We want a benchtop robot that puts glue on small parts: three straight axes, a camera that finds the part, and its own PC. It's for contract electronics assemblers who change jobs every few days. They need to set up a new path at the machine, and replace worn parts themselves. Plan on 300 a year. Travel is 300 x 300 x 100 mm, at 500 mm/s sideways and fore-and-aft and 250 mm/s up and down, with full speed reached in a tenth of a second. The work with its fixture weighs up to 10 kg and the glue head up to 5 kg. Parts are up to 180 x 130 mm, and the needle should come back to a dot within 0.05 mm.

It has to stand on a 750 mm deep bench under a shelf at 800 mm, and take no more than 1.4 m of bench length wherever the operator swings the screen. Keep it under 65 kg. A 15 inch screen, keyboard and mouse come on the machine and mustn't get in the head's way. People will lean on the keyboard with 100 N and shove the screen by its top edge with 50 N, and nothing may bend or tip. Customers' fixtures use M4 screws at a 40 mm pitch, and their syringe clamps M4 at 20 mm. Supply is a 230 V, 10 A socket and shop air at up to 0.7 MPa in 6 mm tube. The stop button must kill motion and glue pressure without the head dropping or the PC shutting down.

On making it: we have milling, turning, sheet metal, welding and an assembly hall, and the usual outside firms for castings, forgings, extrusions, mouldings, grinding, plating and painting, circuit boards and motion parts.

# The design

**What the axes have to push**

Full speed in 0.1 s means 5 m/s² on X and Y and 2.5 m/s² on Z. I estimate 1.8 kg for table and saddle, 5 kg for the carriage with its Z unit, and 1.8 kg for the head. Y then moves 11.8 kg with its load, and X moves 11.8 kg too. Each needs 11.8 × 5 = 59 N, and I estimate another 80 N to spin up rotor, screw and pulleys. Z carries 6.8 kg: 6.8 × (9.81 + 2.5) = 84 N.

**Move the work or move the arm**

A jointed arm is the compact choice. From a post 100 mm behind the 300 mm square it must reach √(150² + 400²) = 427 mm, where 0.05 mm is 0.12 mrad at the shoulder. On a 10 mm screw the same 0.05 mm is 1.8° of motor. A travelling bridge would also work, but it carries the X axis about on two widely spaced guides. I fix the bridge and let the table travel.

The table is 200 × 150 mm, for 180 × 130 mm parts. The middle of the tool holes travels from x = −198 to 102, and the camera from −142 to 158. Both cover the whole table, though only 244 mm of the X travel is common to them.

**Screws with folded motors**

A toothed belt axis on an 18-tooth, 5 mm pitch pulley moves 90 mm a turn. A 0.64 N m motor then gives 2π × 0.64 / 0.09 = 45 N, so every start would need peak torque, and 0.05 mm would be only 0.2° of motor. A 12 mm ball screw with a 10 mm lead gives 500 mm/s at 3000 rpm and 2π × 0.64 × 0.88 / 0.010 = 354 N. A 5 mm lead would need 6000 rpm. Z uses that lead with a 0.32 N m motor: again 354 N, at 250 mm/s.

A 200 W motor in line with the Y screw would add its 95 mm and a coupling, and use up nearly all the bench depth left. So each motor lies beside its screw, on a 1:1 belt: under the bed for Y, inside the hollow beam for X, behind the body for Z. At three times rated torque the X and Y belts pull 1.92 / 0.0143 = 134 N.

A pair of 7000 angular contact bearings holds each screw at the driven end, and a 608 floats at the other. The encoders sit on the motors and can't see play in a nut, so the X and Y nuts are preloaded. The head's weight keeps the Z nut on one flank. That weight would also drive the screw backwards, so Z has a brake. Holding 67 N takes 67 × 0.005 / 2π = 0.05 N m, and the brake gives 0.32.

**A stiff path from needle to table**

The base is a 12 mm aluminium plate on six posts, faced from 15 mm stock so that bed and columns have flat seats. The Y bed is milled and hangs under it. Beam, columns and Z body keep one section along their length, so they are sawn from extrusions and milled only for seats, cable ways and openings. Castings would need the same milling and a pattern each.

The beam is 98 mm high with 3 mm walls, about 3.5 × 10⁶ mm⁴. Under 116 N in mid-span it sags 116 × 460³ / (48 × 69,000 × 3.5 × 10⁶) = 0.001 mm, not counting its twist. Each of X and Y runs on two 12 mm rails, one against a machined shoulder and the other set parallel to it. Z has 9 mm rails.

The slides are milled plate with two ears that reach round a fixed cover, so rails and screw stay covered over the full stroke. The base's skins are 1.5 mm steel, laser cut, folded where they turn a corner, and powder coated. Press tools make no sense for 300 sets.

**Keeping screen and keyboard out of the head's way**

The console hangs on a jointed arm at the right column. A pin in a notch at each pivot lets it swing only away from the head: 30° at the arm and 45° at the swivel. At the inner stops the tray stands 19 mm from the light bracket of a lowered head. A head that runs on through the 5 mm to its X buffer, and squeezes that by 8 mm, uses up 13 × cos 13.5° = 12.6 mm, so about 6 mm is left. With the arm 4° further in there would be only 4 mm to start with. The Z unit sits 10 mm left of its carriage's middle; without that, a head in its buffer would still hit the tray.

At full stretch a 100 N hand and about 60 N of console bend the link with 100 × 0.527 + 60 × 0.243 = 67 N m. Its eye keeps 7 × 16 mm beside the bush, which gives about 220 MPa. That is too near the yield of 6061, so the link is 7075. The pivot pins are 42CrMo4, and the console's sheets S355.

So that a hand on the tray can't tip the robot, the right feet stand 100 mm outside their posts, on two side feet milled from 6061. I estimate up to 450 N on one. Its neck of 28 × 8.5 mm then bends with 450 × 0.082 = 37 N m, about 110 MPa, and its M8 screw is pulled with 450 × 87.5 / 12.5 = 3.2 kN. The rubber foot under it is rated for only 40 kg, 40 × 9.81 = 392 N, so the right feet need a stronger type; the model still has the weaker one.

**Stopping without dropping the head**

The stop button's two contacts each hold a relay. In series, the relays feed the contactor, the Z brake, the glue valve and the drives' enables. Pressing the button cuts the drives' mains, sets the brake and vents the syringe. The PC hangs on the 24 V supply ahead of all this and stays on. Only the reset button restores power, and only if the contactor has really opened.

**Cables and air**

Nine lines to the Z unit and head rise through the right-hand duct and the beam into a 22 × 38 mm drag chain with a 45 mm bend radius. The camera and light lines arch over the Z unit, with slack for the Z stroke. Air passes a regulator, a 3/2 valve and a fluid trap to a coupling on the Z unit. Regulator, gauge and suck-back valve sit at the front of the left side, within reach of the buttons.

**Putting it together, and getting back in**

Posts go on the frame first, then the Y axis, still without its saddle, from below, the deck sheets, the columns, the floor with its electrics, the two side feet and the rubber feet. Saddle and table follow, then the X axis, set square on one dowel before its bolts are tightened, then the Z unit, head and console.

Each nut has 0.25 mm of room all round. Its screws stay snug until the slide has been run to the motor end, which sets the nut in line.

The electrics are reached through two side hatches and the rear panel. The Y screw's pulley has no outer flange and the frame has a gate behind it, so a worn belt slides off to the rear.

**Check against the brief**

- Travel 300 × 300 × 100 mm: met.
- Speed 500 and 250 mm/s in 0.1 s: met on force, 350 N continuous against about 140 N.
- Loads of 10 and 5 kg: met by the drives; the life of guides and screws is to be tested.
- Return within 0.05 mm: to be tested.
- Parts of 180 × 130 mm: met.
- Bench depth of 750 mm: met, 634 mm from stop button to air fittings, and about 726 mm with the console swung fully back. The tray's corner then lies 432 + 170 × sin 30° + 128 = 645 mm behind the deck's front seam, and the stop button 81 mm before it. With the arm's outer stop 26° further out the whole would take about 880 mm and overhang the rear.
- Height under the 800 mm shelf: met, about 707 mm at the cable arch.
- Bench length of 1.4 m: met, about 1.2 m at the widest point of the swing.
- Mass: to be weighed. Adding up the groups gives 56 kg, and I guess 5 more for the guard and the screw's brake. That makes 61, only 4 under the limit.
- M4 patterns at 40 and 20 mm: met.
- Supply: met on the mains, 750 W is 3.3 A of 10 A. The air inlet takes 6 mm tube, and valve and trap stand 0.8 MPa; the supply ratings of regulator, needle valve and ejector have still to be checked against 0.7 MPa.
- Console clear of the head: met, 19 mm at the end of the travel and 19 − 12.6 = 6 mm with the head in its buffer. 0.1 mm of error at a swing stop moves the tray's edge about 1.5 mm.
- 50 N on the screen: met in the monitor plate, about 190 MPa against 355 for S355. It tips the robot with 50 × 0.61 = 31 N m, against the tray's 54. Backwards, that needs the centre of mass at least 31 / 412 = 0.075 m before the rear feet; where it lies has to be worked out.
- 100 N on the tray, strength: met on hand sums. The tray hanger sees 100 × 282 / 299 = 94 MPa and the 2 mm tray beside it 100 × 159 / 128 = 124 MPa, against 355 for S355; the link sees about 220 MPa, against about 500 for 7075-T6. The pivots, each held by one M8 screw, are to be tested.
- 100 N on the tray, tipping: met. At worst it acts 535 mm outside the right feet, 100 × 0.535 = 54 N m. The robot without its console, taken at only 42 kg, holds 42 × 9.81 × 0.345 = 142 N m; console and head take back about 30, which leaves 112. With the right feet under their posts it would be 71 against 64, which is too close.
- Stop: brake and venting provided, but missed if the Z belt tears. The brake acts through that belt, so the head would drop: the Z screw must get a brake of its own. The room for it at the screw's end, and the way for its cable, have to be worked out. A drive that is on sees only its motor and keeps the brake lifted, so a drop in motion has to stay behind the guard. X and Y have no brake and would coast, so their drives have dynamic braking that works with the mains cut; how far the axes still run is to be tested.
- Setting up at the machine: to be tested. Screen, keyboard and PC are on it, but the axes will move only with the guard closed, so needle and dot must be seen well enough through it.
- Repairs by the user: met for the X and Y belts, which slide off their screw pulleys. Both Z pulleys have two flanges and come off with their belt, so that swap is to be tested. How a user changes a ball nut, a guide or a chain cable isn't worked out yet.

Weak spots: the console swings less than plain pivots would allow. The swing stops sit 16 mm from their pivots, so a 100 N sideways shove at 0.5 m puts 3 kN on a 6 mm pin. At the arm that acts about 11.5 mm outside the link and bends the pin with 3,100 × 11.5 / 21 = 1,700 MPa, about all that hardened steel stands. The pin must get thicker or sit further out, and this needs a test. The work area is open, and the risk assessment that decides on guarding is still to be done. With 350 N on each axis, and 1,050 N at peak, it must get a clear, interlocked guard that stops the axes and sets the Z brake when it's opened. It won't go into the 6 mm beside a head in its buffer, so the inner stop must move out further for it; how far, and the guard's room under the shelf, have to be worked out. Until then the need for a safe work area is missed.

The model that follows has neither the guard nor the Z screw's own brake. Both hold up its release, because someone could be hurt.

design.py (build123d, millimetres) builds the pieces and their assembly, and ends with product, the parts list, where each made piece names the folder of its shop programs. Its other words: bodies: what moves as one, the first standing still; joins: how the copies of a body hold; joints: a tree, each at 0 in the pose drawn; stops: copies that meet at the end of a range; couples: gears, screws, belts and cables; cables: drawn only; order: each copy with the way it comes from, and how far; show: about six seconds of the product at work; slings: cloth or cord fast to two bodies; carries: the load of its use; yearly: how many are made in a year; spec: the ratings, loads, sizes and flows of such a product; drives: what moves each axis; tools: tool points with their payload; unit: two parts of one bought reducer or screw. Part 1 of 5:

FILE: design.py
"""Benchtop vision glue dispensing robot: 300 x 300 x 100 mm, servo motors and ball screws."""

import math
from functools import cache

from build123d import *


PX, NX, PY, NY, PZ, NZ = (1, 0, 0), (-1, 0, 0), (0, 1, 0), (0, -1, 0), (0, 0, 1), (0, 0, -1)


def both(value):
    return (-value, value)


def row(first, pitch, count):
    return tuple(first + k * pitch for k in range(count))


def grid(xs, ys, zs):
    """All points with one of the given values in each coordinate."""
    xs, ys, zs = (v if isinstance(v, tuple) else (v,) for v in (xs, ys, zs))
    return [(x, y, z) for x in xs for y in ys for z in zs]


# Metric threads: pitch, clearance hole and counterbore
PITCH = {3: 0.5, 4: 0.7, 5: 0.8, 6: 1, 8: 1.25}
CLEAR = {3: 3.4, 4: 4.5, 5: 5.5, 6: 6.6, 8: 9}
BORE = {3: 6, 4: 8, 5: 9, 6: 11}
CLINCH_HOLE = {3: 4.2, 4: 5.4}  # for self-clinching nuts and standoffs
LEAD_IN = 0.4
DOWEL_D, DOWEL_L, DOWEL_DEEP = 4, 12, 6.5
SHEET = 1.5  # shells and covers; their inside bend radius too
SEAM = 0.2
SHEET_EDGE = 0.3  # the cut edges of large sheets are broken by brushing
SNAP_GRIP, SNAP_PLAY = SHEET + 0.25, 0.2  # a snap-in part has room for the powder coat on its panel
TRIM_T = 1.2  # the rubber of an edge trim
COVER_THREAD = 5.5  # depth of the M3 holes for covers

# Base. The origin lies on the bench, under the middle of the deck's front seam
BASE_HALF = 265
DECK_Z = 160
SKIRT_Z = 12
DECK_SEAM_X = 150
BASE_REAR = 540.5
CREASE_Y, FRONT_Y = -27, -71  # the control panel slopes at 45 degrees between them
SLOPE_Z = DECK_Z + FRONT_Y - CREASE_Y
CORNER_R = 12
RECESS_HALF, RECESS_TOP, RECESS_DEPTH = 200, 62, 8
RECESS_Y, RECESS_ROW_Z = FRONT_Y + RECESS_DEPTH, 37
SERIAL_X, PC_BUTTON_X, ROCKER_X = -100, 58, 134.5
SERIAL_SCREW_X = 12.5  # D-sub 9
BUTTON_HOLE, STOP_HOLE, ROCKER_CUT = 19.2, 16.2, (28.5, 22)
GLUE_X, RESET_X, STOP_X, START_X = row(67, 50, 4)
BUTTON_DEPTH, STOP_DEPTH, ROCKER_DEPTH, SERIAL_DEPTH = 37, 34, 26, 16  # to the ends of their terminals
BUTTON_TABS = row(-4.75, 4.75, 3)  # contact, common and lamp
BUTTON_DOWN = 39  # down the slope from the crease
SLOPE = Plane((0, CREASE_Y, DECK_Z), x_dir=PX, z_dir=(0, -1, 1))
FRAME_T, FRAME_HALF, FRAME_FRONT = 12, 262, -18
FRAME_TOP = DECK_Z - SHEET
FRAME_BOTTOM = FRAME_TOP - FRAME_T
FRAME_STOCK = 1.5  # faced off each side of the rolled plate, so that bed and columns stand on flat, parallel seats
FRAME_WINDOWS, WINDOW_X, WINDOW_R = [(226, 32, 160), (226, 175, 335), (192, 355, 505)], 78, 12  # outer edge, front and rear
SEAM_RIB = 14  # it carries both sheets at each deck seam, and closes the seam from below
Y_SLOT_HALF = 53
BELT_GATE_HALF, BELT_GATE_Y = 22, 535  # the Y belt comes off past the end of its screw
FOOT_H = 15
FLOOR_TOP, FLOOR_FRONT, FLOOR_RIM_Z = FOOT_H + SHEET, -59, 35
POST_D, POST_X, FOOT_Y, MID_POST_Y = 25, 245, (25, 462), 330
POST_L, POST_THREAD = FRAME_BOTTOM - FLOOR_TOP, 22
POST_Y = (*FOOT_Y, MID_POST_Y)
# The right feet stand outside their posts, so that a hand on the keyboard tray can't tip the robot
SIDE_FOOT_OUT, SIDE_FOOT_HALF, SIDE_FOOT_DEEP, SIDE_FOOT_HIGH = 100, 14, 12, 21
SHELL_SCREW_Z, SHELL_SCREW_Y, CHEEK_SCREW_Y = 26, row(58, 149, 4), -30  # clear of the side feet
SHELL_HOLE = 5.5  # for M4, with room to set the seams
HATCH_Y, HATCH_Z, HATCH_LAP = (62, 428), (48, 133), 14  # the electrics are reached through both sides
HATCH_SHIFT = {-1: 88, 1: 0}  # the left hatch lies behind the air controls
HATCH_SCREWS = (row(70, 175, 3), (HATCH_Z[0] - HATCH_LAP / 2, HATCH_Z[1] + HATCH_LAP / 2))
STUD_L, SHORT_STUD_L, STUD_FLANGE, STUD_HOLE = 20, 10, 1, 7
STUD_Y = (18, 345, 515)  # weld studs under the deck sheets
DECK_STUDS = grid(both(130), STUD_Y, FRAME_TOP)
SHELL_STUDS = grid(170, STUD_Y, FRAME_TOP) + [(235, 167, FRAME_TOP)]
PANEL_STUDS = grid((-200, -90, 90, 200), -11, FRAME_TOP)
REAR_Y, REAR_LIP = BASE_REAR + SHEET, 16.5
REAR_TOP_SCREWS = grid((-240, -100, 100, 240), BASE_REAR, FRAME_TOP - FRAME_T / 2)
REAR_LOW_SCREWS = grid((-240, -80, 80, 240), BASE_REAR, SHELL_SCREW_Z)
FAN_X, FAN_Z, FAN_S, FAN_T, FAN_P = 105, 90, 60, 25, 50
FAN_SCREWS = [(x + u, REAR_Y, FAN_Z + v) for x in both(FAN_X) for u in both(FAN_P / 2) for v in both(FAN_P / 2)]
INLET_AT, INLET_CUT = (-180, REAR_Y, 100), (27.5, 32)  # IEC 60320 C14
AIR_INLET_AT, EXHAUST_AT, USB_AT, USB_D = (-222, REAR_Y, 66), (185, REAR_Y, 52), (180, REAR_Y, 110), 22
# Dispensing pressure, its gauge and the suck-back lie at the front of the left side, where the operator reaches them from the buttons
REGULATOR_AT, GAUGE_AT, NEEDLE_AT = (-BASE_HALF, 105, 110), (-BASE_HALF, 60, 110), (-BASE_HALF, 60, 66)
INLET_DEPTH, REGULATOR_DEPTH, AIR_INLET_DEPTH, GAUGE_DEPTH, NEEDLE_DEPTH = 32, 38, 20, 14, 30
REGULATOR_HALF, NEEDLE_HALF, PANEL_THREAD, USB_DEPTH = 20, 10, 12, 24
PORT_DEPTH, TEE_HALF = 20, 14  # the side ports behind the panel, and the tee in the regulator's inlet
TEE_DROP = REGULATOR_AT[2] - REGULATOR_HALF - NEEDLE_AT[2]

# Axes. Each has a frame of its own: x along the travel toward the motor, y across, z up from the rails' seat
AXIS_HALF = 230
TRAVEL, Z_TRAVEL = 300, 100
HEAD_X, TABLE_Y, Z_RISE = -124, 141, 5
Z_UNIT_OFFSET = 10  # the Z unit sits toward the X motor on its carriage, so that the lowered head clears the keyboard tray
CARRIAGE_X = HEAD_X + Z_UNIT_OFFSET
Y_MIDDLE, Y_SEAT_Z = 265, 149
X_SEAT_Y, BEAM_Z = 425, 444
Z_SEAT_Y, Z_ORIGIN = 354, 410
Y_AXIS = Plane((0, Y_MIDDLE, Y_SEAT_Z), x_dir=PY, z_dir=PZ).location
X_AXIS = Plane((0, X_SEAT_Y, BEAM_Z), x_dir=NX, z_dir=NY).location
Z_AXIS = Plane((HEAD_X, Z_SEAT_Y, Z_ORIGIN), x_dir=PZ, z_dir=NY).location
DRIVE_END = Pos(AXIS_HALF, 0, 0)
IDLE_END = Rot(0, 0, 180) * DRIVE_END
ALONG = Rot(0, 90, 0)  # lays a round piece along the travel

# Guides: miniature profile rails 12 and 9
RAIL_Y, BLOCK_X = 29, 37
RAIL = dict(length=445, width=12, height=8, waist=10, pitch=25, count=18, sink=4.5, top=13, gap=3, block=(34.7, 21.7, 27), holes=(15, 20), deep=3.5, grip=5)
Z_RAIL = dict(
    length=230, width=9, height=6.5, waist=7.4, pitch=20, count=11, sink=3.5, top=10, gap=2, block=(28.9, 18.9, 20), holes=(10, 15), deep=3, grip=5.5
)
Z_RAIL_X = 80
RAIL_FLOAT = 0.5  # the second rail is set parallel to the first, which lies against its shoulder
SHOULDER, Z_SHOULDER = 2, 1.5
CHANNEL_HALF, CHANNEL_Z, CHANNEL_FLOOR = 22.5, -21, 4
LEAD_HOLE = 14  # with its grommet it lets a sensor's plug through


def rail_holes(rail, z, middle=0):
    return grid(row(middle - rail["pitch"] * (rail["count"] - 1) / 2, rail["pitch"], rail["count"]), both(RAIL_Y), z)


def block_holes(rail, z):
    return [
        (x + u, y + v, z) for x, y, _ in grid(both(BLOCK_X), both(RAIL_Y), 0) for u, v, _ in grid(both(rail["holes"][0] / 2), both(rail["holes"][1] / 2), 0)
    ]


# Ball screws, their bearings and nuts
SCREW_D, LEAD, Z_LEAD = 12, 10, 5
SCREW_DROP = 16.5  # from a slide's underside to its screw
SCREW_Z, Z_SCREW_Z = RAIL["top"] - SCREW_DROP, Z_RAIL["top"] - SCREW_DROP
JOURNAL_D, STUB_D, STUB_END, FLAT = 10, 8, 30, 0.5
CLIP_GROOVE = (7.6, 0.9)  # DIN 471
FIXED_BEARING, FLOATING_BEARING = (10, 26, 8), (8, 22, 7)  # 7000 A and 608: bore, outside, width
FIXED_RING_D, FLOATING_RING_D = 15, 12.5  # over the inner rings
BEARING_PILOT, BEARING_ABUTMENT = 2, 22
SCREW_SHOULDER = BEARING_PILOT - 2 * FIXED_BEARING[2]
THREAD_RELIEF, RELIEF_D = (BEARING_PILOT - 1, BEARING_PILOT + 0.5), 8.5  # it reaches under the inner ring, so that the lock nut always clamps the pair
SUPPORT_L, SUPPORT_HALF, SUPPORT_HIGH = 18, 21.5, 15.5
SUPPORT_PLATE, SUPPORT_NOSE_D = 12, 30  # the rail blocks pass its round nose, and leave the buffers 8 of stroke
SUPPORT_GAP = 0.5  # the support stops short of the drive block, so that its screws clamp the outer rings
LOCK_NUT_H = 7
SUPPORT_HOLES = (both(16.5), both(10.5))
NUT_D, NUT_FLANGE, NUT_FLAT, NUT_FLANGE_T, NUT_L, NUT_PCD = 24, 40, 30, 10, 40, 32
NUT_PLAY = 0.02  # its body is ground to g6
NUT_FLOAT = 0.25  # room all round it in the housing, as round its flange screws, to set it in line with its screw
NUT_HOLE = NUT_PCD / 2 * math.sqrt(0.5)
HOUSING_X, HOUSING_HALF, HOUSING_LOW = (-19, 9), 21, -16
HOUSING_HOLES = ((-13, 3), both(17))
HOUSING_GRIP = 4.8  # metal under the heads of its screws

# End blocks of X and Y
END_T, END_HALF, END_FRONT, END_REAR, END_FLOOR = 33.5, 52, 25, -100, 9
POCKET_HALF, POCKET_Z, POCKET_R = 45, (-89, 14), 6
DRIVER_HOLE = 6.6  # a straight driver reaches each pulley's set screw
END_SCREWS = (both(39), (-12, -83))
END_DOWELS = grid(0, both(29), -17)
BRIDGE_BOLT_X, BRIDGE_BOLT_Z, BRIDGE_DOWEL_X, BRIDGE_SINK = 22, (19, -94), 8, 5
BRIDGE_HOLE, BRIDGE_BORE = 5.8, 9.5  # the bridge turns on one dowel in the left column, and is set square to Y before its bolts are tightened
BEAM_COVER_HOLES = (30, both(15))
END_COVER_HOLES = (both(44), (16, -92))
BELT_C, BELT_SLACK = 55, 1
MOTOR_Z = SCREW_Z - BELT_C
MOTOR = dict(side=60, length=95, pilot=50, circle=70, thread=5, shaft=14, reach=30, rotor=30, flange=7.5, nut=(8, 4))
ROTOR_L, SOCKET_HALF, SOCKET_H, SOCKET_Z = 50, 16, 12, (-56, -36)
PULLEY = dict(pitch=5, teeth=18, land=0.57, depth=2.16, groove=3.2, flange=32, back=1.17, belt=40, hub_first=False)  # HTD 5M
PULLEY_FACE, PULLEY_RIM, PULLEY_HUB, BELT_W, SET_SCREW_L = 10.3, 1.2, 7.5, 9, 4
PULLEY_L, PULLEY_X = PULLEY_FACE + 2 * PULLEY_RIM + PULLEY_HUB, END_FLOOR + 1
HUB_WALL = 5
SHAFT_KEYS, KEY_X, KEY_L = {8: (3, 1.8, 1.4), 14: (5, 3, 2.3)}, 17, 12  # width, depth in the shaft and in the hub, as on such servos
BUFFERS, BUFFER_L = grid(0, both(33), 18), 20

# Home sensors. Each stands on the floor of its screw's channel, and its flag passes right through the fork
FLAG_X, FLAG_HALF, FLAG_Y, FLAG_TAIL, FLAG_HOLES = 44, 8, 13.75, -1, (both(4.5), 4)
SENSOR_Y, SENSOR_EAR, SENSOR_BASE, SENSOR_HALF, SENSOR_H, SENSOR_GAP = 17.5, 10, 3, 3.5, 16, 5
FLAG_LIFT, LEAD_LIFT = 11, 9  # the flag's lower edge and the sensor's lead, over that floor
SENSOR_REACH = FLAG_X + FLAG_HALF - 1  # the beam breaks 1 before the end of the travel
SENSOR_AT, SENSOR_LEAD = (-TRAVEL / 2 - SENSOR_REACH, SENSOR_Y, CHANNEL_Z), (-219, 0)
BEAM_EARTH_AT, BEAM_EARTH_TURN = (-194, -14, CHANNEL_Z), -113

# Y axis
BED_HALF, BED_BOTTOM, BED_CORE, BED_FLANGE_T = 70, CHANNEL_Z - CHANNEL_FLOOR, 49, 11.5
BED_SEAT = FRAME_BOTTOM - Y_SEAT_Z
BED_SCREWS = (row(-200, 100, 5), both(61.5))
BED_DOWELS = [(-150, 61.5), (150, -61.5)]
SLIDE_HALF = 55
SADDLE_HALF, SADDLE_TOP, LEG_IN, LEG_HALF = 72, 25, 61, 40
TABLE_W, TABLE_D, TABLE_T, TABLE_Z = 200, 150, 10, 205
LEG_TOP = TABLE_Z - TABLE_T - Y_SEAT_Z
TABLE_SCREWS = (both(66.5), both(30))
TABLE_PITCH, TABLE_DOWELS = 40, (both(30), both(67))
Y_COVER_HALF, Y_COVER_Z, Y_COVER_SIDE = 59, 191, 14
GUARD_TOP = BED_SEAT - 0.5
Y_COVER_L = 2 * (AXIS_HALF + END_T + SHEET)

# Bridge. A column's origin lies under the middle of its front face
COLUMN_W, COLUMN_D, COLUMN_Y = 36, END_FRONT - END_REAR, X_SEAT_Y - END_FRONT
COLUMN_X = BASE_HALF - COLUMN_W / 2
COLUMN_H = BEAM_Z - END_HALF - FRAME_TOP
COLUMN_WALL, COLUMN_BAR = 6, 15
COLUMN_BOLTS = (both(7), (COLUMN_BAR / 2, COLUMN_D - COLUMN_BAR / 2))
STRIP_T, STRIP_TOP, STRIP_SCREW_X, STRIP_SCREW_Z = 2, 403.5, 246, (182, 384)
DUCT_STANDOFF, DUCT_TOP = 15, 391
DUCT_X = BASE_HALF - COLUMN_W - DUCT_STANDOFF - SHEET
MOTOR_PLUG, MOTOR_PLUG_X, MOTOR_PLUG_Z = (14, 45), -221.5, (330, 270)  # the X motor's leads end in plugs in the left duct
DUCT_SCREWS = ((10, COLUMN_D - 10), row(180, 98, 3))
CONSOLE_WAY, CONSOLE_WINDOW, CONSOLE_SLOT = (COLUMN_X, 490, 250), (24, 34, 6), (22, 32)  # they pass the console's HDMI and USB plugs
CONSOLE_SLOT_Y = 493
BEAM_HALF, BEAM_LIP, BEAM_LIP_Z, BEAM_WALL, BEAM_LEDGE, BOSS_HALF = 49, 5, 11, 3, -22, 6
TOP_WAY_AT, TOP_WAY = (215, 484), (24, 34, 5)  # cable ways in the beam's top and bottom: place; width, depth and corner
BOTTOM_WAY_AT, BOTTOM_WAY = (218, 477), (18, 48, 5)
CHAIN_TRAY_END = 200
BEAM_COVER_HALF, BEAM_COVER_T = 40, 2
MOTOR_WINDOW = ((80, 213), both(37))  # the X motor comes out at the beam's rear
MOTOR_WINDOW_DEPTH = END_SCREWS[1][1] + BOSS_HALF - END_REAR  # through the wall and the bosses behind it
MOTOR_HATCH, MOTOR_HATCH_SCREWS = ((72, 221), both(47)), ((90, 203), both(42.5))
CHAIN_TRAY_T, CHAIN_TRAY_SCREWS = 3, (row(-200, 100, 4), (-10, END_SCREWS[1][1]))
CARRIAGE_TOP, EAR_IN, EAR_TOP = 23, 42.5, 29
EAR_Y, EAR_SCREW = (EAR_IN + END_HALF) / 2, 15
CHAIN_R, CHAIN_H, CHAIN_W, CHAIN_PITCH, CHAIN_WALL = 45, 22, 38, 20, 3
CHAIN_Y, CHAIN_BEND_X, CHAIN_FIXED_X, CHAIN_MOVING_X = 491, -218, 162, -158
CHAIN_Z = BEAM_Z + BEAM_HALF + CHAIN_TRAY_T + CHAIN_H / 2 + CHAIN_R
CHAIN_FOOT, CHAIN_FOOT_T, CHAIN_SCREW = 14, 2.5, (8, 8)

# Z axis
Z_HALF, Z_FOOT_X, Z_LIP, Z_LIP_Z = 50, -36, 5, 8
Z_REAR = Z_SEAT_Y - (X_SEAT_Y - EAR_TOP)
Z_CHANNEL_Z, Z_LEDGE, Z_WALL = -36, -14, 3
Z_END_SCREWS = (both(39), (-7.5, -35))
Z_END_DOWELS = grid(0, both(29), -8)
Z_MOUNT_X = both(EAR_Y)[0] + BEAM_Z - Z_ORIGIN, both(EAR_Y)[1] + BEAM_Z - Z_ORIGIN
Z_BLOCK_T, Z_TOP_T, Z_BOTTOM_T = 32, 8, 10
Z_FRONT, Z_BOX_REAR, Z_BOX_FOOT = 21, -116, 125
Z_NOSE = 36  # half of the drive block's front, behind the cover
Z_POCKET_HALF, Z_POCKET_Z = 44.5, (-105.5, 12)
Z_TOP_SCREWS = [(-24, 16.5), (24, 16.5), (-38, -110), (38, -110)]
Z_BOX_SCREWS = (16, (-56, -92))
Z_BELT_C = 60
Z_MOTOR_Z = Z_SCREW_Z - Z_BELT_C
Z_MOTOR = dict(side=40, length=102, pilot=30, circle=46, thread=4, shaft=8, reach=25, rotor=20, flange=5, nut=(7, 3.2))
Z_PULLEY = dict(pitch=3, teeth=24, land=0.38, depth=1.28, groove=2, flange=26, back=0.8, belt=64, hub_first=True)  # HTD 3M
Z_BUFFER_AT, Z_BUFFER_L, Z_BUFFER_POST = (0, -27, 14.5), 8, 45
Z_SLIDE_X, Z_SLIDE_HALF, Z_SLIDE_TOP, Z_EAR_IN, Z_EAR_TOP = 120, 53, 19, 43, 26
Z_WEB, Z_EAR_END, Z_FLAG_X = 48, -94, 38  # the blocks sit high on the slide, and its ears pass the bottom plate
Z_SENSOR_AT = (Z_SLIDE_X + Z_RISE + Z_FLAG_X + FLAG_HALF - 1, SENSOR_Y, Z_CHANNEL_Z)
Z_SENSOR_WAYS, Z_SENSOR_WAY_D = ((14, -29), (33, -95)), 12  # they pass the sensor's plug
Z_EARTH_AT = (0, -33, -60)  # under the drive block
Z_COVER_HALF, Z_COVER_SCREW = 42, 16
Z_COVER_X = (Z_FOOT_X - Z_BOTTOM_T / 2, AXIS_HALF + Z_BLOCK_T + Z_TOP_T / 2)
Z_BOX_WAY_X, Z_BOX_WAY = 188, (20, 44, 6)  # place; height, width and corner of the cable way in the motor cover
SHELF_X = CHAIN_Z + CHAIN_R - CHAIN_H / 2 - Z_ORIGIN
SHELF_D, SHELF_SIDE, SHELF_SCREWS = 41, 26, ((138, 162), both(30))
AIR_OUTLET_AT, TIE_MOUNT_AT = (-36, -30), (-36, -85)  # on the top plate
COUPLING_Z, COUPLING_L, HOLDER_Z, BUNDLE_D, TIE_D = 9, 22, 19, 12, 12

# Head. Its origin lies under the middle of the head plate's front face
HEAD_W, HEAD_H, HEAD_T, HEAD_Z = 110, 200, 8, 366
HEAD = Pos(HEAD_X, Z_SEAT_Y - Z_EAR_TOP - HEAD_T, HEAD_Z)
HEAD_SCREWS = (both(48), row(79.5, 35.5, 4))
HEAD_PIN_Z, HEAD_PIN_DEEP = 168, 5
TOOL_HOLES = ((-48, -28), row(27.5, 20, 6))  # for a syringe clamp or valve, which isn't fitted
CAMERA_X, CAMERA_Y, CAMERA_Z = 18, -40, 103
CAMERA_S, CAMERA_H, CAMERA_HOLES = 29, 42, (both(10), both(11))
CAMERA_PLATE_W, CAMERA_PLATE_T, CAMERA_PLATE_Z = 50, 6, (51, 172)
CAMERA_ROWS = (both(20), row(61, 10, 11))
CAMERA_BLOCK_T = -CAMERA_Y - CAMERA_S / 2 - CAMERA_PLATE_T
CAMERA_FLANGE_T, CAMERA_FLANGE_TOP, CAMERA_LIP = 3, 126, (3, 2)  # its lip lies against the camera plate's edge, and keeps the camera square
CAMERA_LEADS = ((-3, -6, 51), (7, 6, 49))  # where its two cables enter their plugs
LENS_D, LENS_L, C_MOUNT = 30, 53, 25.4
FORK_W, FORK_L, FORK_H, FORK_T, FORK_Z, FORK_HOLE, FORK_GAP = 58, 70, 50, 10, -1, 42, 27
FORK_SCREW_Z = (24, 36)
TAG_W, TAG_H, SLEEVE_L, LIGHT_PLUG_D, LIGHT_PLUG_L = 46, 26, 16, 11, 25  # on the head's cables
LIGHT_D, LIGHT_H, LIGHT_BORE, LIGHT_HOLE, DIFFUSER_T = 66, 21, 36, 19, 4

# Monitor arm
PIVOT_X, PIVOT_Y = 327, 432
BRACKET_W, BRACKET_H, BRACKET_TOP, BRACKET_SCREWS = 35, 27, 282, (both(9.5), both(7.5))
BRACKET_PINS = both(12.5)  # they take the twist of a hand on the tray
LINK_L, LINK_W, LINK_H, LINK_TURN, CONSOLE_TURN = 170, 25, 20, 0, -13.5  # at the inner stops the tray clears a head that has run into its buffer
LINK_TIE_X = 56
COLLAR_D, COLLAR_H = 22, 8
# One M8 screw draws cap and pin tight on their block; between them the cap squeezes the friction washer by a fifth
PIN_D, PIN_PLAY, PIN_BORE, COLLAR_SINK = 16, 0.05, 8.5, 2
BUSH_BORE, BUSH_OD, BUSH_L, BUSH_FLANGE, BUSH_WALL, BUSH_CH = PIN_D, 18, 17, 24, 1, 0.6  # housing H7, shaft f7
CAP_D, CAP_T, CAP_BOSS_D, CAP_BOSS, CAP_CONE = 21.5, 3, 15, 2.5, 18.2
FRICTION_T, FRICTION_SQUEEZE = 1.5, 0.3
LINK_SINK_D, LINK_SINK = CAP_D + 0.5, BUSH_WALL + LINK_H - BUSH_L
PIN_L = BUSH_L + FRICTION_T - FRICTION_SQUEEZE - CAP_BOSS
LINK_Z = BRACKET_TOP + COLLAR_H + BUSH_WALL
LINK = Pos(PIVOT_X, PIVOT_Y, LINK_Z) * Rot(0, 0, LINK_TURN)
# At each pivot a pin in the link runs in a notch. The console swings only away from the head's path, and not past the rear of a bench 750 deep
ARM_SWING, SWIVEL_SWING = 30, 45
STOP_PIN_D, STOP_PIN_L, STOP_PIN_DEEP, STOP_PIN_R, STOP_PIN_TURN, NOTCH_W = 6, 28, 14, 16, 25, 6.5
STOP_PIN_PRESS = 0.02  # p6 in H7
SWIVEL_X, SWIVEL_Y, _ = (LINK * Pos(LINK_L, 0, 0)).position

# Console. Its origin lies on the bench, under the swivel
CONSOLE = Pos(SWIVEL_X, SWIVEL_Y, 0) * Rot(0, 0, CONSOLE_TURN)
SWIVEL_Z, SWIVEL_SINK = LINK_Z + LINK_H + 4, 5
MONITOR_W, MONITOR_H, MONITOR_T, MONITOR_Y, MONITOR_Z, SCREEN = 345, 267, 42, -95, 476, (304, 226)
MONITOR_RIM, MONITOR_STEP, SCREEN_GAP = 20, 36, 1.2
VESA = 75  # VESA 75
POST_HALF, PLATE_T, HANGER_T = 56, 3, 4
PLATE_Y, PLATE_Z = MONITOR_Y + MONITOR_T, (310, 528)
HANGER_Y = PLATE_Y + PLATE_T
POST_SCREWS = grid(both(10), PLATE_Y, (323, 363))  # the upper two stand behind the monitor
UPSTAND_T, UPSTAND_TOP, HANGER_TAB_HALF = 14, 372, 22
HANGER_TOP, HANGER_KNEE, HANGER_END = 342, 279, -290
TRAY_HALF, TRAY_Y, TRAY_Z, TRAY_T, TRAY_LIP, TRAY_R = 240, (-357, -165), 266, 2, 13, 20
SIDE_LIP_Y = (-320, -232)
TRAY_STUDS = grid(both(38), (-195, -272), TRAY_Z - TRAY_T)
KEYBOARD_AT, KEYBOARD_W, KEYBOARD_D, KEY_PITCH = (-75, -266), 296, 152, 17.2
KEYBOARD_H, KEYBOARD_TILT, KEY_ROW_PITCH = 13, 2.5, 18.5
KEY_ROWS = [
    (1,) * 16, (1,) * 13 + (2, 1), (1.5,) + (1,) * 12 + (1.5, 1), (1.75,) + (1,) * 11 + (2.25, 1), (2.25,) + (1,) * 10 + (1.75, 1, 1),
    (1.25, 1, 1, 1.25, 5.5) + (1,) * 6,
]
MOUSE_AT, MOUSE_TURN = (160, -263), 38
MOUSE_SECTIONS = [(-52, 8, 6), (-49, 16, 15), (-40, 25, 26), (-20, 29, 34), (5, 28, 34), (27, 26, 28), (42, 21, 20), (48, 13, 14)]  # along, half width, height
MOUSE_SEAM = (7, 7.6)

# Electrics, on a plate above the floor
CHASSIS_HALF, CHASSIS_Y, CHASSIS_Z = 225, (0, 505), FOOT_H + 12
CHASSIS_TOP = CHASSIS_Z + SHEET
CHASSIS_FEET = (both(212) + (-62,), (12, 250, 493))
EAR_T = 3
DRIVE_AT = {"Z": (-145, 85), "Y": (-145, 250), "X": (-145, 415)}
DRIVE_HOLES = (both(35), both(74))
DRIVE_PLUGS = dict(zip(("mains", "earth", "motor", "enable", "pulse", "encoder"), grid(60, row(-55, 22, 6), 28)))
PC_AT, PC_HOLES = (140, 340), (both(50), both(65))
PC_PLUGS = (
    {name: (-77, y, 34) for name, y in zip(("power", "button", "serial", "motion"), row(-45, 24, 4))}
    | {name: (x, 67, 34) for name, x in zip(("camera", "video", "keyboard", "mouse", "usb"), row(-36, 18, 5))}
)
CONTROLLER_AT, CONTROLLER_HOLES = (140, 195), (both(50), both(50))
CONTROLLER_PLUGS = {"Z": (-71, -28, 24), "Y": (-71, 0, 24), "X": (-71, 28, 24), "board": (0, -51, 24), "network": (0, 51, 24), "trigger": (20, 51, 24)}
SUPPLY_AT, SUPPLY_HOLES = (0, 295), (both(38.5), both(58.5))
STRAP_W, STRAP_HOLES = 12, both(86)  # the supply stands on two straps, whose screws are reached from above
SUPPLY_TERMINALS = {name: (x, -71, 19.5) for name, x in (("mains", -34), ("earth", -19), ("monitor", -4), ("board", 14), ("pc", 32))}
CONTACTOR_AT, CONTACTOR_HOLES = (-25, 160), (both(17), both(33))
CONTACTOR_TERMINALS = {"line": (0, -22, 44), "coil": (15, -22, 44), "Z": (-14, 22, 44), "Y": (0, 22, 44), "X": (14, 22, 44)}
FILTER_AT, FILTER_HOLES = (45, 75), (0, both(37))
FILTER_TERMINALS = {"line": (0, -22, 34), "earth": (13, 0, 34), "load": (0, 22, 34)}
STRIP_AT, STRIP_HOLES = (-28, 75), (both(33), 0)
STRIP_TERMINALS = {name: (x, 0, 16) for name, x in (("filter", 20), ("contactor", 0), ("supply", -20))}
VALVE_AT, VALVE_HOLES = (110, 465), (both(36), 0)
VALVE_PORTS = {"coil": (-20, 0, 36), "vacuum": (-3, 0, 40), "supply": (10, 0, 40), "head": (23, 0, 40)}
EJECTOR_AT, EJECTOR_HOLES = (185, 450), (0, both(22))
EJECTOR_PORTS, EJECTOR_OUTLET = {"supply": (0, 9, 28), "vacuum": (0, -9, 28)}, (0, 16, 14)
TRAP_AT, TRAP_HOLES, TRAP_PORTS = (110, 492), (both(22), 0), {"valve": (6, 0, 44), "head": (-6, 0, 44)}
PORT_W = 9
BAR_AT, BAR_HOLES = (22, 162), (0, both(40))
BAR_WAYS = dict(zip(
    ("Z", "plate", "Y", "floor", "frame", "X", "inlet", "filter", "skirt", "spare", "beam", "Z unit", "rear", "supply"), grid(both(4), row(-30, 10, 7), 16)
))
EARTH_AT, REAR_EARTH_AT, FRONT_EARTH_AT = (-62, 190), (-155, BASE_REAR, 55), (228, FRONT_Y + SHEET, 70)
FLOOR_EARTH_AT, FRAME_EARTH_AT, TERMINAL_T = (-243, 365, FLOOR_TOP), (-215, 372, FRAME_BOTTOM), 0.8
TOOTHED_WASHER = (4.3, 8, 1)
STUD_WASHER = (6.4, 12, 1.6)  # ISO 7089 M6: it lies round an earth stud's flange, on a bare patch, and carries the terminal
BOARD_AT, BOARD_W, BOARD_D, BOARD_T, BOARD_Z = (148, 72), 130, 100, 1.6, CHASSIS_Z + 10
BOARD_HOLES, BOARD_R = (both(60), both(45)), 2
BOARD_PLUGS = (
    dict(zip(("glue", "reset", "start", "stop", "X home", "Y home", "Z home"), grid(row(-45, 15, 7), -40, BOARD_T)))
    | dict(zip(("coil", "brake", "valve", "light", "fans", "supply"), grid(row(-45, 18, 6), 40, BOARD_T)))
    | {"controller": (-56, 0, BOARD_T), "drives": (20, 1, BOARD_T)}
)
CHASSIS_VENTS = [*((spot, 90, 120) for spot in DRIVE_AT.values()), (PC_AT, 120, 100), (CONTROLLER_AT, 110, 70), (SUPPLY_AT, 56, 130), (BOARD_AT, 100, 70)]
CHASSIS_SCREWS = [
    (x + u, y + v, CHASSIS_TOP + EAR_T)
    for (x, y), holes in [
        *((spot, DRIVE_HOLES) for spot in DRIVE_AT.values()), (PC_AT, PC_HOLES), (CONTROLLER_AT, CONTROLLER_HOLES),
        (CONTACTOR_AT, CONTACTOR_HOLES), (FILTER_AT, FILTER_HOLES), (STRIP_AT, STRIP_HOLES), (VALVE_AT, VALVE_HOLES),
        (EJECTOR_AT, EJECTOR_HOLES), (TRAP_AT, TRAP_HOLES), (BAR_AT, BAR_HOLES),
    ]
    for u, v, _ in grid(*holes, 0)
]
SUPPLY_SCREWS = [(SUPPLY_AT[0] + u, SUPPLY_AT[1] + v, CHASSIS_TOP) for u, v, _ in grid(*SUPPLY_HOLES, 0)]
STRAP_SCREWS = [(SUPPLY_AT[0] + u, SUPPLY_AT[1] + v, CHASSIS_TOP + SHEET) for u, v, _ in grid(SUPPLY_HOLES[0], STRAP_HOLES, 0)]
CHASSIS_NUTS = [(x, y, CHASSIS_Z) for x, y, _ in CHASSIS_SCREWS + STRAP_SCREWS]
BOARD_FEET = [(BOARD_AT[0] + u, BOARD_AT[1] + v, CHASSIS_Z) for u, v, _ in grid(*BOARD_HOLES, 0)]


# ---------------------------------------------------------------- features

CUT = Mode.SUBTRACT
ABOVE, BELOW = (Align.CENTER, Align.CENTER, Align.MIN), (Align.CENTER, Align.CENTER, Align.MAX)


def at(points, out):
    """A place at each point, with z pointing out of the face."""
    return [Plane(point, z_dir=out).location for point in points]


def shifted(points, x=0, y=0, z=0):
    return [(p[0] + x, p[1] + y, p[2] + z) for p in points]


def placed(place, points):
    return [tuple((place * Pos(*point)).position) for point in points]


def block(xs, ys, zs, mode=Mode.ADD):
    with Locations((min(xs), min(ys), min(zs))):
        Box(*(max(v) - min(v) for v in (xs, ys, zs)), align=Align.MIN, mode=mode)


def rod(d, zs, mode=Mode.ADD):
    with Locations((0, 0, min(zs))):
        Cylinder(d / 2, max(zs) - min(zs), align=ABOVE, mode=mode)


def drill(points, out, d, depth):
    with Locations(*at(points, out)):
        Cylinder(d / 2, depth, align=BELOW, mode=CUT)


def tap(points, out, d, depth):
    """A blind thread; its core hole goes three pitches deeper."""
    drill(points, out, d, depth)
    drill(points, out, round(d - PITCH[d] + 0.01, 1), depth + 3 * PITCH[d])


def counterbore(points, out, d, sink, depth):
    drill(points, out, BORE[d], sink)
    drill(points, out, CLEAR[d], depth)


def countersink(points, out, d, across, depth):
    drill(points, out, d, depth)
    with Locations(*at(points, out)):
        Cone(d / 2, across / 2, (across - d) / 2, align=BELOW, mode=CUT)


def seat(points, out, d, depth, lead_in=LEAD_IN):
    """A reamed or bored H7 hole with a lead-in."""
    countersink(points, out, d, d + 2 * lead_in, depth)


def pocket(plane, us, vs, radius, depth):
    """A rounded rectangle, sunk into the face that the plane lies on."""
    with BuildSketch(plane) as outline:
        with Locations((sum(us) / 2, sum(vs) / 2)):
            RectangleRounded(max(us) - min(us), max(vs) - min(vs), radius)
    extrude(outline.sketch, amount=depth, dir=-plane.z_dir, mode=CUT)


def window(plane, middle, size, depth):
    """A cable way, from its middle and its width, height and corner."""
    pocket(plane, *([centre + half for half in both(across / 2)] for centre, across in zip(middle, size)), size[2], depth)


def slot(plane, points, length, width, depth, turn=0):
    with BuildSketch(plane) as outline:
        with Locations(*[point[:2] for point in points]):
            SlotOverall(length, width, rotation=turn)
    extrude(outline.sketch, amount=depth, dir=-plane.z_dir, mode=CUT)


def nearest(sketch, points):
    return [sketch.vertices().sort_by_distance((*point, 0))[0] for point in points]


def fold(axis, corners, span, t=SHEET, radius=SHEET):
    """Folded sheet, bent about an axis. The corners follow one face, and the metal lies to their left."""
    points = [Vector(*corner) for corner in corners]
    lefts = [Vector(a.Y - b.Y, b.X - a.X).normalized() for a, b in zip(points, points[1:])]
    others = [point + (a + b) * (t / (1 + a.dot(b))) for point, a, b in zip(points, lefts[:1] + lefts, lefts + lefts[-1:])]
    with BuildSketch() as section:
        Polygon(*others[::-1], *points, align=None)
        for point, other, a, b in zip(points[1:], others[1:], lefts, lefts[1:]):
            outside, inside = (point, other) if a.cross(b).Z > 0 else (other, point)
            fillet(section.vertices().sort_by_distance(inside)[0], radius)
            fillet(section.vertices().sort_by_distance(outside)[0], radius + t)
    plane, way = {"X": (Plane.YZ, PX), "Y": (Plane.XZ, PY), "Z": (Plane.XY, PZ)}[axis]
    extrude(Pos(Vector(way) * min(span)) * (plane * section.sketch), amount=max(span) - min(span), dir=way)


def flat(us, vs, t, radius, plane=Plane.XY):
    """A plate with rounded corners, standing on the plane."""
    with BuildSketch(plane) as outline:
        with Locations((sum(us) / 2, sum(vs) / 2)):
            RectangleRounded(max(us) - min(us), max(vs) - min(vs), radius)
    extrude(outline.sketch, amount=t, dir=plane.z_dir)


def cut_edges(sheet, t=SHEET):
    """The square edges round both faces of a sheet, but for those of its round holes."""
    normals = {}
    for face in sheet.faces():
        for edge in face.edges().filter_by(lambda edge: not edge.is_closed and abs(edge.length - t) > 0.01):
            normals.setdefault(edge, []).append(face.normal_at(edge @ 0.5))
    return ShapeList(edge for edge, ways in normals.items() if abs(ways[0].dot(ways[-1])) < 0.5)


# ---------------------------------------------------------------- base

BEND = 2 * SHEET  # outside radius of a fold
RELIEF = BEND + SHEET / 2


def column_points(side, holes, z):
    return [(side * (COLUMN_X + u), COLUMN_Y + v, z) for u, v, _ in grid(*holes, 0)]


def frame_studs():
    return DECK_STUDS + PANEL_STUDS + [(side * x, y, z) for side in both(1) for x, y, z in SHELL_STUDS]


def make_base_frame():
    top = Plane.XY.offset(FRAME_TOP)
    with BuildPart() as frame:
        flat(both(FRAME_HALF), (FRAME_FRONT, BASE_REAR), FRAME_T, 6, Plane.XY.offset(FRAME_BOTTOM))
        pocket(top, both(Y_SLOT_HALF), (0.5, Y_COVER_L - 0.5), 2, FRAME_T)
        pocket(top, both(BELT_GATE_HALF), (Y_COVER_L - 10, BELT_GATE_Y), 2, FRAME_T)
        for side in both(1):
            for edge, front, rear in FRAME_WINDOWS:
                for xs in ((WINDOW_X, DECK_SEAM_X - SEAM_RIB / 2), (DECK_SEAM_X + SEAM_RIB / 2, edge)):
                    pocket(top, [side * x for x in xs], (front, rear), WINDOW_R, FRAME_T)
            pocket(top, (side * (DUCT_X - 5), side * (DUCT_X + DUCT_STANDOFF)), (440, 505), 6, FRAME_T)  # under the duct
            drill(column_points(side, COLUMN_BOLTS, FRAME_TOP), PZ, CLEAR[6], FRAME_T)
            seat(column_points(side, (0, COLUMN_BOLTS[1]), FRAME_TOP), PZ, DOWEL_D, DOWEL_DEEP)
        window(top, (COLUMN_X, CONSOLE_SLOT_Y), (*CONSOLE_SLOT, 6), FRAME_T)
        countersink(grid(both(POST_X), POST_Y, FRAME_TOP), PZ, CLEAR[8], 18.5, FRAME_T)
        counterbore(placed(Y_AXIS, grid(*BED_SCREWS, BED_SEAT + FRAME_T)), PZ, 6, 6.5, FRAME_T)
        seat(placed(Y_AXIS, [(*point, BED_SEAT) for point in BED_DOWELS]), NZ, DOWEL_D, DOWEL_DEEP)
        drill(frame_studs(), PZ, STUD_HOLE, FRAME_T)
        tap(REAR_TOP_SCREWS, PY, 4, 6)
        tap([FRAME_EARTH_AT], NZ, 4, 7.5)
    return frame.part


def make_frame_post():
    with BuildPart() as post:
        rod(POST_D, (0, POST_L))
        chamfer(post.edges().filter_by(GeomType.CIRCLE), 0.5)
        tap([(0, 0, POST_L)], PZ, 8, POST_THREAD)
        tap([(0, 0, 0)], NZ, 8, POST_THREAD)
    return post.part


def make_side_foot():
    """Its origin lies under a right post, on the floor's underside. The groove in its top clears the shell's edge."""
    groove, step = [(23, -3.5), (15.5, -3.5)], (SIDE_FOOT_OUT - 20, 0)
    end = SIDE_FOOT_OUT + 16
    with BuildPart() as piece:
        with BuildSketch(Plane.XZ) as section:
            Polygon(
                (-16, -SIDE_FOOT_DEEP), (step[0], -SIDE_FOOT_DEEP), step, (end, 0), (end, SIDE_FOOT_HIGH), (23, SIDE_FOOT_HIGH), *groove,
                (15.5, 0), (-16, 0), align=None,
            )
            fillet(nearest(section, [*groove, step]), 3)
        extrude(amount=SIDE_FOOT_HALF, both=True)
        fillet(piece.edges().filter_by(Axis.Z).group_by(Axis.X)[-1], 6)
        countersink([(0, 0, -SIDE_FOOT_DEEP)], NZ, CLEAR[8], 18.5, SIDE_FOOT_DEEP)
        drill([(SIDE_FOOT_OUT, 0, 0)], NZ, 8, SIDE_FOOT_HIGH)  # M8, for the rubber foot
    return piece.part


def make_floor(brushed=True):
    half = BASE_HALF - SHEET
    with BuildPart() as floor:
        fold("Y", [(-half, FLOOR_RIM_Z), (-half, FOOT_H), (half, FOOT_H), (half, FLOOR_RIM_Z)], (FLOOR_FRONT, BASE_REAR - RELIEF))
        fold("X", [(FLOOR_FRONT, FOOT_H), (BASE_REAR, FOOT_H), (BASE_REAR, FLOOR_RIM_Z)], both(half - RELIEF))
        drill(grid(both(POST_X), POST_Y, FLOOR_TOP), PZ, CLEAR[8], SHEET)
        drill(grid(*CHASSIS_FEET, FLOOR_TOP), PZ, CLINCH_HOLE[3], SHEET)
        slot(Plane.XY.offset(FLOOR_TOP), grid(row(-180, 12, 31), -25, 0), 40, 5, SHEET, 90)  # air inlet
        for side in both(1):
            drill(grid(side * half, (CHEEK_SCREW_Y, *SHELL_SCREW_Y), SHELL_SCREW_Z), (side, 0, 0), CLINCH_HOLE[4], SHEET)
        drill(REAR_LOW_SCREWS, PY, CLINCH_HOLE[4], SHEET)
        if brushed:
            chamfer(cut_edges(floor), SHEET_EDGE)
    return floor.part


def make_electrics_plate():
    with BuildPart() as plate:
        flat(both(CHASSIS_HALF), CHASSIS_Y, SHEET, 5, Plane.XY.offset(CHASSIS_Z))
        drill(grid(*CHASSIS_FEET, CHASSIS_Z), NZ, CLEAR[3], SHEET)
        drill(BOARD_FEET + CHASSIS_NUTS, NZ, CLINCH_HOLE[3], SHEET)
        drill(SUPPLY_SCREWS, PZ, 7, SHEET)  # room for their heads
        for (x, y), width, depth in CHASSIS_VENTS:
            pocket(Plane.XY.offset(CHASSIS_TOP), (x - width / 2, x + width / 2), (y - depth / 2, y + depth / 2), 8, SHEET)
    return plate.part


def make_supply_strap():
    with BuildPart() as strap:
        flat(both(STRAP_W / 2), both(STRAP_HOLES[1] + STRAP_W / 2), SHEET, 2)
        drill(grid(0, SUPPLY_HOLES[1] + STRAP_HOLES, 0), NZ, CLEAR[3], SHEET)
    return strap.part


@cache
def plain_shell():
    """The right shell, without its hatch."""
    with BuildPart() as shell:
        fold("Y", [(BASE_HALF, SKIRT_Z), (BASE_HALF, DECK_Z), (DECK_SEAM_X + SEAM, DECK_Z)], (SEAM, BASE_REAR))
        block((BASE_HALF - COLUMN_W - 0.5, BASE_HALF), (COLUMN_Y - 0.5, BASE_REAR), (DECK_Z - BEND - 1, DECK_Z), CUT)  # the column stands on the frame
        block((DECK_SEAM_X, BASE_HALF), (BASE_REAR - SHEET, BASE_REAR), (FRAME_TOP, DECK_Z), CUT)  # under the rear panel's fold
        block((DUCT_X + SEAM, BASE_HALF - COLUMN_W), (COLUMN_Y + 15, COLUMN_Y + COLUMN_D - 15), (FRAME_TOP, DECK_Z), CUT)  # cable way, edged by the duct
        drill(grid(BASE_HALF, SHELL_SCREW_Y, SHELL_SCREW_Z), PX, SHELL_HOLE, SHEET)
    return shell.part


def hatch_screws(side, x):
    return shifted(grid(side * x, *HATCH_SCREWS), y=HATCH_SHIFT[side])


def hatch_opening(side):
    pocket(Plane.YZ.offset(side * (BASE_HALF - SHEET / 2) + SHEET), [y + HATCH_SHIFT[side] for y in HATCH_Y], HATCH_Z, 6, 2 * SHEET)
    drill(hatch_screws(side, BASE_HALF), (side, 0, 0), CLINCH_HOLE[4], SHEET)


def make_right_shell(brushed=True):
    with BuildPart() as shell:
        add(plain_shell())
        hatch_opening(1)
        if brushed:
            chamfer(cut_edges(shell), SHEET_EDGE)
    return shell.part


def make_left_shell(brushed=True):
    with BuildPart() as shell:
        mirror(plain_shell(), about=Plane.YZ)
        hatch_opening(-1)
        drill([REGULATOR_AT], NX, 20.5, SHEET)
        drill([GAUGE_AT, NEEDLE_AT], NX, PANEL_THREAD + 0.5, SHEET)
        if brushed:
            chamfer(cut_edges(shell), SHEET_EDGE)
    return shell.part


def make_side_hatch(brushed=True):
    ys, zs = ((low - HATCH_LAP, high + HATCH_LAP) for low, high in (HATCH_Y, HATCH_Z))
    with BuildPart() as hatch:
        flat(ys, zs, SHEET, 6, Plane.YZ)
        drill(grid(0, *HATCH_SCREWS), NX, SHELL_HOLE, SHEET)
        if brushed:
            chamfer(cut_edges(hatch), SHEET_EDGE)
    return hatch.part


def make_centre_deck(brushed=True):
    with BuildPart() as deck:
        block(both(DECK_SEAM_X - SEAM), (SEAM, BASE_REAR - SHEET), (FRAME_TOP, DECK_Z))
        pocket(Plane.XY.offset(DECK_Z), both(Y_SLOT_HALF), (-10, Y_COVER_L - 0.5), 2, SHEET)
        if brushed:
            chamfer(cut_edges(deck), SHEET_EDGE)
    return deck.part


def make_control_panel(brushed=True):
    run = (CREASE_Y - FRONT_Y) * math.sqrt(2)
    with BuildPart() as panel:
        fold("X", [(-SEAM, DECK_Z), (CREASE_Y, DECK_Z), (FRONT_Y, SLOPE_Z)], both(BASE_HALF))
        with BuildSketch(SLOPE):  # the lower corners follow the skirt
            for side in both(1):
                with Locations((side * (BASE_HALF - CORNER_R / 2), CORNER_R * math.sqrt(0.5) - run)):
                    Rectangle(CORNER_R, CORNER_R * math.sqrt(2))
                with Locations((side * (BASE_HALF - CORNER_R), CORNER_R * math.sqrt(2) - run)):
                    Ellipse(CORNER_R, CORNER_R * math.sqrt(2), mode=CUT)
        extrude(amount=-SHEET, mode=CUT)
        drill(placed(SLOPE.location, grid((GLUE_X, RESET_X, START_X), -BUTTON_DOWN, 0)), SLOPE.z_dir, BUTTON_HOLE, SHEET)
        drill(placed(SLOPE.location, grid(STOP_X, -BUTTON_DOWN, 0)), SLOPE.z_dir, STOP_HOLE, SHEET)
        if brushed:
            chamfer(cut_edges(panel), SHEET_EDGE)
    return panel.part


def skirt_corner_top(side):
    """What is cut off above a rounded corner of the skirt: the edge is square to the sheet, just under the control panel."""
    sections = []
    for step in range(9):
        turn = math.radians(90 * step / 8)
        z = SLOPE_Z + CORNER_R * (1 - math.sin(turn)) - SHEET * math.sqrt(2) * (1 - math.sin(turn) ** 2 / 2) - 0.05 * math.sin(turn)
        ends = [(side * (BASE_HALF - CORNER_R + r * math.cos(turn)), FRONT_Y + CORNER_R - r * math.sin(turn)) for r in (CORNER_R - 4, CORNER_R + 2)]
        sections.append(Wire.make_polygon([(*ends[0], z), (*ends[1], z), (*ends[1], DECK_Z + 1), (*ends[0], DECK_Z + 1)]))
    return Solid.make_loft(sections)


def make_front_skirt(brushed=True):
    drop = SHEET * math.sqrt(2)
    with BuildPart() as skirt:
        fold("Z", [(-BASE_HALF, -SEAM), (-BASE_HALF, FRONT_Y), (BASE_HALF, FRONT_Y), (BASE_HALF, -SEAM)], (SKIRT_Z, FRAME_TOP), radius=CORNER_R - SHEET)
        block(both(BASE_HALF - CORNER_R), (FRONT_Y, FRONT_Y + SHEET), (SLOPE_Z - drop / 2 - 0.05, DECK_Z), CUT)
        with BuildSketch(Plane.YZ) as cheek:  # the cheeks' edges carry the control panel
            knee = (CREASE_Y + drop - SHEET, FRAME_TOP)
            Polygon((FRONT_Y + CORNER_R, SLOPE_Z + CORNER_R - drop), knee, (0, FRAME_TOP), (0, DECK_Z), (FRONT_Y + CORNER_R, DECK_Z), align=None)
            fillet(nearest(cheek, [knee]), SHEET)
        extrude(amount=BASE_HALF, both=True, mode=CUT)
        for side in both(1):
            add(skirt_corner_top(side), mode=CUT)
            drill(grid(side * BASE_HALF, CHEEK_SCREW_Y, SHELL_SCREW_Z), (side, 0, 0), SHELL_HOLE, SHEET)
        if brushed:
            chamfer(cut_edges(skirt), SHEET_EDGE)
        block(both(RECESS_HALF + SHEET), (FRONT_Y, FRONT_Y + SHEET), (SKIRT_Z, RECESS_TOP + SHEET), CUT)
    return skirt.part

def make_recess_panel(brushed=True):
    half, top, back = RECESS_HALF + SHEET, RECESS_TOP + SHEET, RECESS_Y + SHEET
    with BuildPart() as panel:
        fold("Z", [(half, FRONT_Y), (half, back), (-half, back), (-half, FRONT_Y)], (SKIRT_Z, top - RELIEF))
        fold("X", [(back, SKIRT_Z), (back, top), (FRONT_Y, top)], both(half - RELIEF))
        if brushed:
            chamfer(cut_edges(panel), SHEET_EDGE)
        drill([(PC_BUTTON_X, RECESS_Y, RECESS_ROW_Z)], NY, BUTTON_HOLE, SHEET)
        block([ROCKER_X + u for u in both(ROCKER_CUT[0] / 2)], (RECESS_Y, back), [RECESS_ROW_Z + v for v in both(ROCKER_CUT[1] / 2)], CUT)
        pocket(Plane.XZ.offset(-RECESS_Y), (SERIAL_X - 9.3, SERIAL_X + 9.3), (RECESS_ROW_Z - 5.5, RECESS_ROW_Z + 5.5), 2, SHEET)  # D-sub 9
        drill(grid((SERIAL_X - SERIAL_SCREW_X, SERIAL_X + SERIAL_SCREW_X), RECESS_Y, RECESS_ROW_Z), NY, CLEAR[3], SHEET)
    return panel.part


def make_rear_panel(brushed=True):
    face = Plane.XZ.offset(-BASE_REAR)
    with BuildPart() as panel:
        fold("X", [(REAR_Y, SKIRT_Z), (REAR_Y, DECK_Z + SHEET), (REAR_Y - REAR_LIP, DECK_Z + SHEET)], both(BASE_HALF))
        pocket(Plane.XY.offset(DECK_Z + SHEET), both(Y_COVER_HALF + 1), (Y_COVER_L - 20, Y_COVER_L + 1), 1, SHEET)
        drill(REAR_TOP_SCREWS + REAR_LOW_SCREWS, NY, SHELL_HOLE, SHEET)
        drill(FAN_SCREWS, PY, CLEAR[4], SHEET)
        for x in both(FAN_X):  # finger guards
            for u in row(-21, 7, 7):
                slot(face, [(x + u, FAN_Z)], 2 * math.sqrt(28**2 - u**2) - 2, 4.5, SHEET, 90)
        if brushed:
            chamfer(cut_edges(panel), SHEET_EDGE)
        pocket(face, [INLET_AT[0] + u for u in both(INLET_CUT[0] / 2)], [INLET_AT[2] + v for v in both(INLET_CUT[1] / 2)], 1.5, SHEET)
        drill([AIR_INLET_AT, EXHAUST_AT], PY, 14.5, SHEET)
        drill([USB_AT], PY, USB_D + 0.5, SHEET)
    return panel.part


# ---------------------------------------------------------------- pieces that the axes share


def motor_holes(motor, x, z):
    off = motor["circle"] / 2 * math.sqrt(0.5)
    return grid(x, both(off), (z - off, z + off))


def support_holes(x, z):
    return shifted(grid(x, *SUPPORT_HOLES), z=z)


def drive_features(motor, screw_z, motor_z):
    """The floor of a drive block: the fixed bearing's pilot, and the motor's slots, which tension the belt."""
    floor = Plane.YZ.offset(END_FLOOR)
    drill([(0, 0, screw_z)], NX, BEARING_ABUTMENT, END_FLOOR)
    seat([(0, 0, screw_z)], NX, FIXED_BEARING[1], BEARING_PILOT)
    counterbore(support_holes(END_FLOOR, screw_z), PX, 4, END_FLOOR - HOUSING_GRIP, END_FLOOR)
    slot(floor, [(0, motor_z)], motor["pilot"] + 0.2 + 2 * BELT_SLACK, motor["pilot"] + 0.2, END_FLOOR, 90)
    slot(floor, [point[1:] for point in motor_holes(motor, 0, motor_z)], CLEAR[motor["thread"]] + 2 * BELT_SLACK, CLEAR[motor["thread"]], END_FLOOR, 90)


def end_block(top):
    """What both end blocks have. top is the side that looks up on the bridge."""
    block((0, END_T), both(END_HALF), (END_REAR, END_FRONT))
    pocket(Plane.YZ.offset(END_T), both(POCKET_HALF), POCKET_Z, POCKET_R, END_T - END_FLOOR)
    drill(grid(0, *END_SCREWS), NX, CLEAR[6], END_FLOOR)
    seat(END_DOWELS, NX, DOWEL_D, DOWEL_DEEP)
    tap(BUFFERS, NX, 4, 7.5)
    drill(grid(BRIDGE_BOLT_X, top * END_HALF, BRIDGE_BOLT_Z), (0, top, 0), BRIDGE_BORE, BRIDGE_SINK)
    drill(grid(BRIDGE_BOLT_X, top * END_HALF, BRIDGE_BOLT_Z), (0, top, 0), BRIDGE_HOLE, 2 * END_HALF)
    tap(grid(*BEAM_COVER_HOLES, END_FRONT), PZ, 3, COVER_THREAD)
    tap(grid(END_T, *END_COVER_HOLES), PX, 3, COVER_THREAD)


def make_drive_block():
    with BuildPart() as piece:
        end_block(-1)
        drive_features(MOTOR, SCREW_Z, MOTOR_Z)
        drill(grid(pulley_levels(PULLEY)[1], END_HALF, (SCREW_Z, MOTOR_Z)), PY, DRIVER_HOLE, END_HALF - POCKET_HALF)
        seat([(BRIDGE_DOWEL_X, END_HALF, BRIDGE_BOLT_Z[0])], PY, DOWEL_D, DOWEL_DEEP)
    return piece.part


def make_idle_block():
    with BuildPart() as piece:
        end_block(1)
        seat([(0, 0, SCREW_Z)], NX, FLOATING_BEARING[1], END_FLOOR)
    return piece.part


def make_fixed_support():
    with BuildPart() as support:
        flat(both(SUPPORT_HALF), both(SUPPORT_HIGH), SUPPORT_PLATE - SUPPORT_GAP, 2, Plane.YZ.offset(-SUPPORT_PLATE))
        with BuildSketch(Plane.YZ.offset(-SUPPORT_L)):
            Circle(SUPPORT_NOSE_D / 2)
        extrude(amount=SUPPORT_L - SUPPORT_PLATE)
        seat([(-SUPPORT_GAP, 0, 0)], PX, FIXED_BEARING[1], -SCREW_SHOULDER - SUPPORT_GAP)
        drill([(0, 0, 0)], PX, BEARING_ABUTMENT, SUPPORT_L)
        drill(support_holes(-SUPPORT_GAP, 0), PX, 4, SUPPORT_PLATE - SUPPORT_GAP)
    return support.part


def make_nut_housing():
    length = HOUSING_X[1] - HOUSING_X[0]
    with BuildPart() as housing:
        flat(both(HOUSING_HALF), (HOUSING_LOW, SCREW_DROP), length, 1, Plane.YZ.offset(HOUSING_X[0]))
        drill([(HOUSING_X[1], 0, 0)], PX, NUT_D + 2 * NUT_FLOAT, length)
        tap(grid(HOUSING_X[1], both(NUT_HOLE), both(NUT_HOLE)), PX, 4, 7.5)
        tap(grid(*HOUSING_HOLES, SCREW_DROP), PZ, 4, 8.5)
    return housing.part


def hanging_flag(drop):
    """drop is the way from the slide down to the channel's floor."""
    outside = FLAG_Y + SHEET / 2
    fold("X", [(outside, FLAG_LIFT - drop), (outside, 0), (FLAG_TAIL, 0)], both(FLAG_HALF))
    drill(grid(*FLAG_HOLES, 0), PZ, CLEAR[3], SHEET)


def make_home_flag():
    with BuildPart() as flag:
        hanging_flag(RAIL["top"] - CHANNEL_Z)
    return flag.part


def make_z_home_flag():
    with BuildPart() as flag:
        hanging_flag(Z_RAIL["top"] - Z_CHANNEL_Z)
    return flag.part


def sensor_holes(point):
    return shifted(grid(both(SENSOR_EAR), 0, 0), *point)


def slide_holes(rail, top, flag_x):
    """The holes of a slide for its four blocks, its nut housing and its flag."""
    t = top - rail["top"]
    counterbore(block_holes(rail, top), PZ, 3, t - rail["grip"], t)
    counterbore(grid(*HOUSING_HOLES, top), PZ, 4, t - HOUSING_GRIP, t)
    drill(shifted(grid(*FLAG_HOLES, top), flag_x), PZ, 3, t)


def rail_seats(rail, xs, top, middle=0):
    """Both seats are milled in one set-up; the master rail lies against the shoulder at +y."""
    edge = RAIL_Y + rail["width"] / 2
    block(xs, (-edge - RAIL_FLOAT, edge), (0, top), CUT)
    tap(rail_holes(rail, 0, middle), PZ, 3, 6.5)
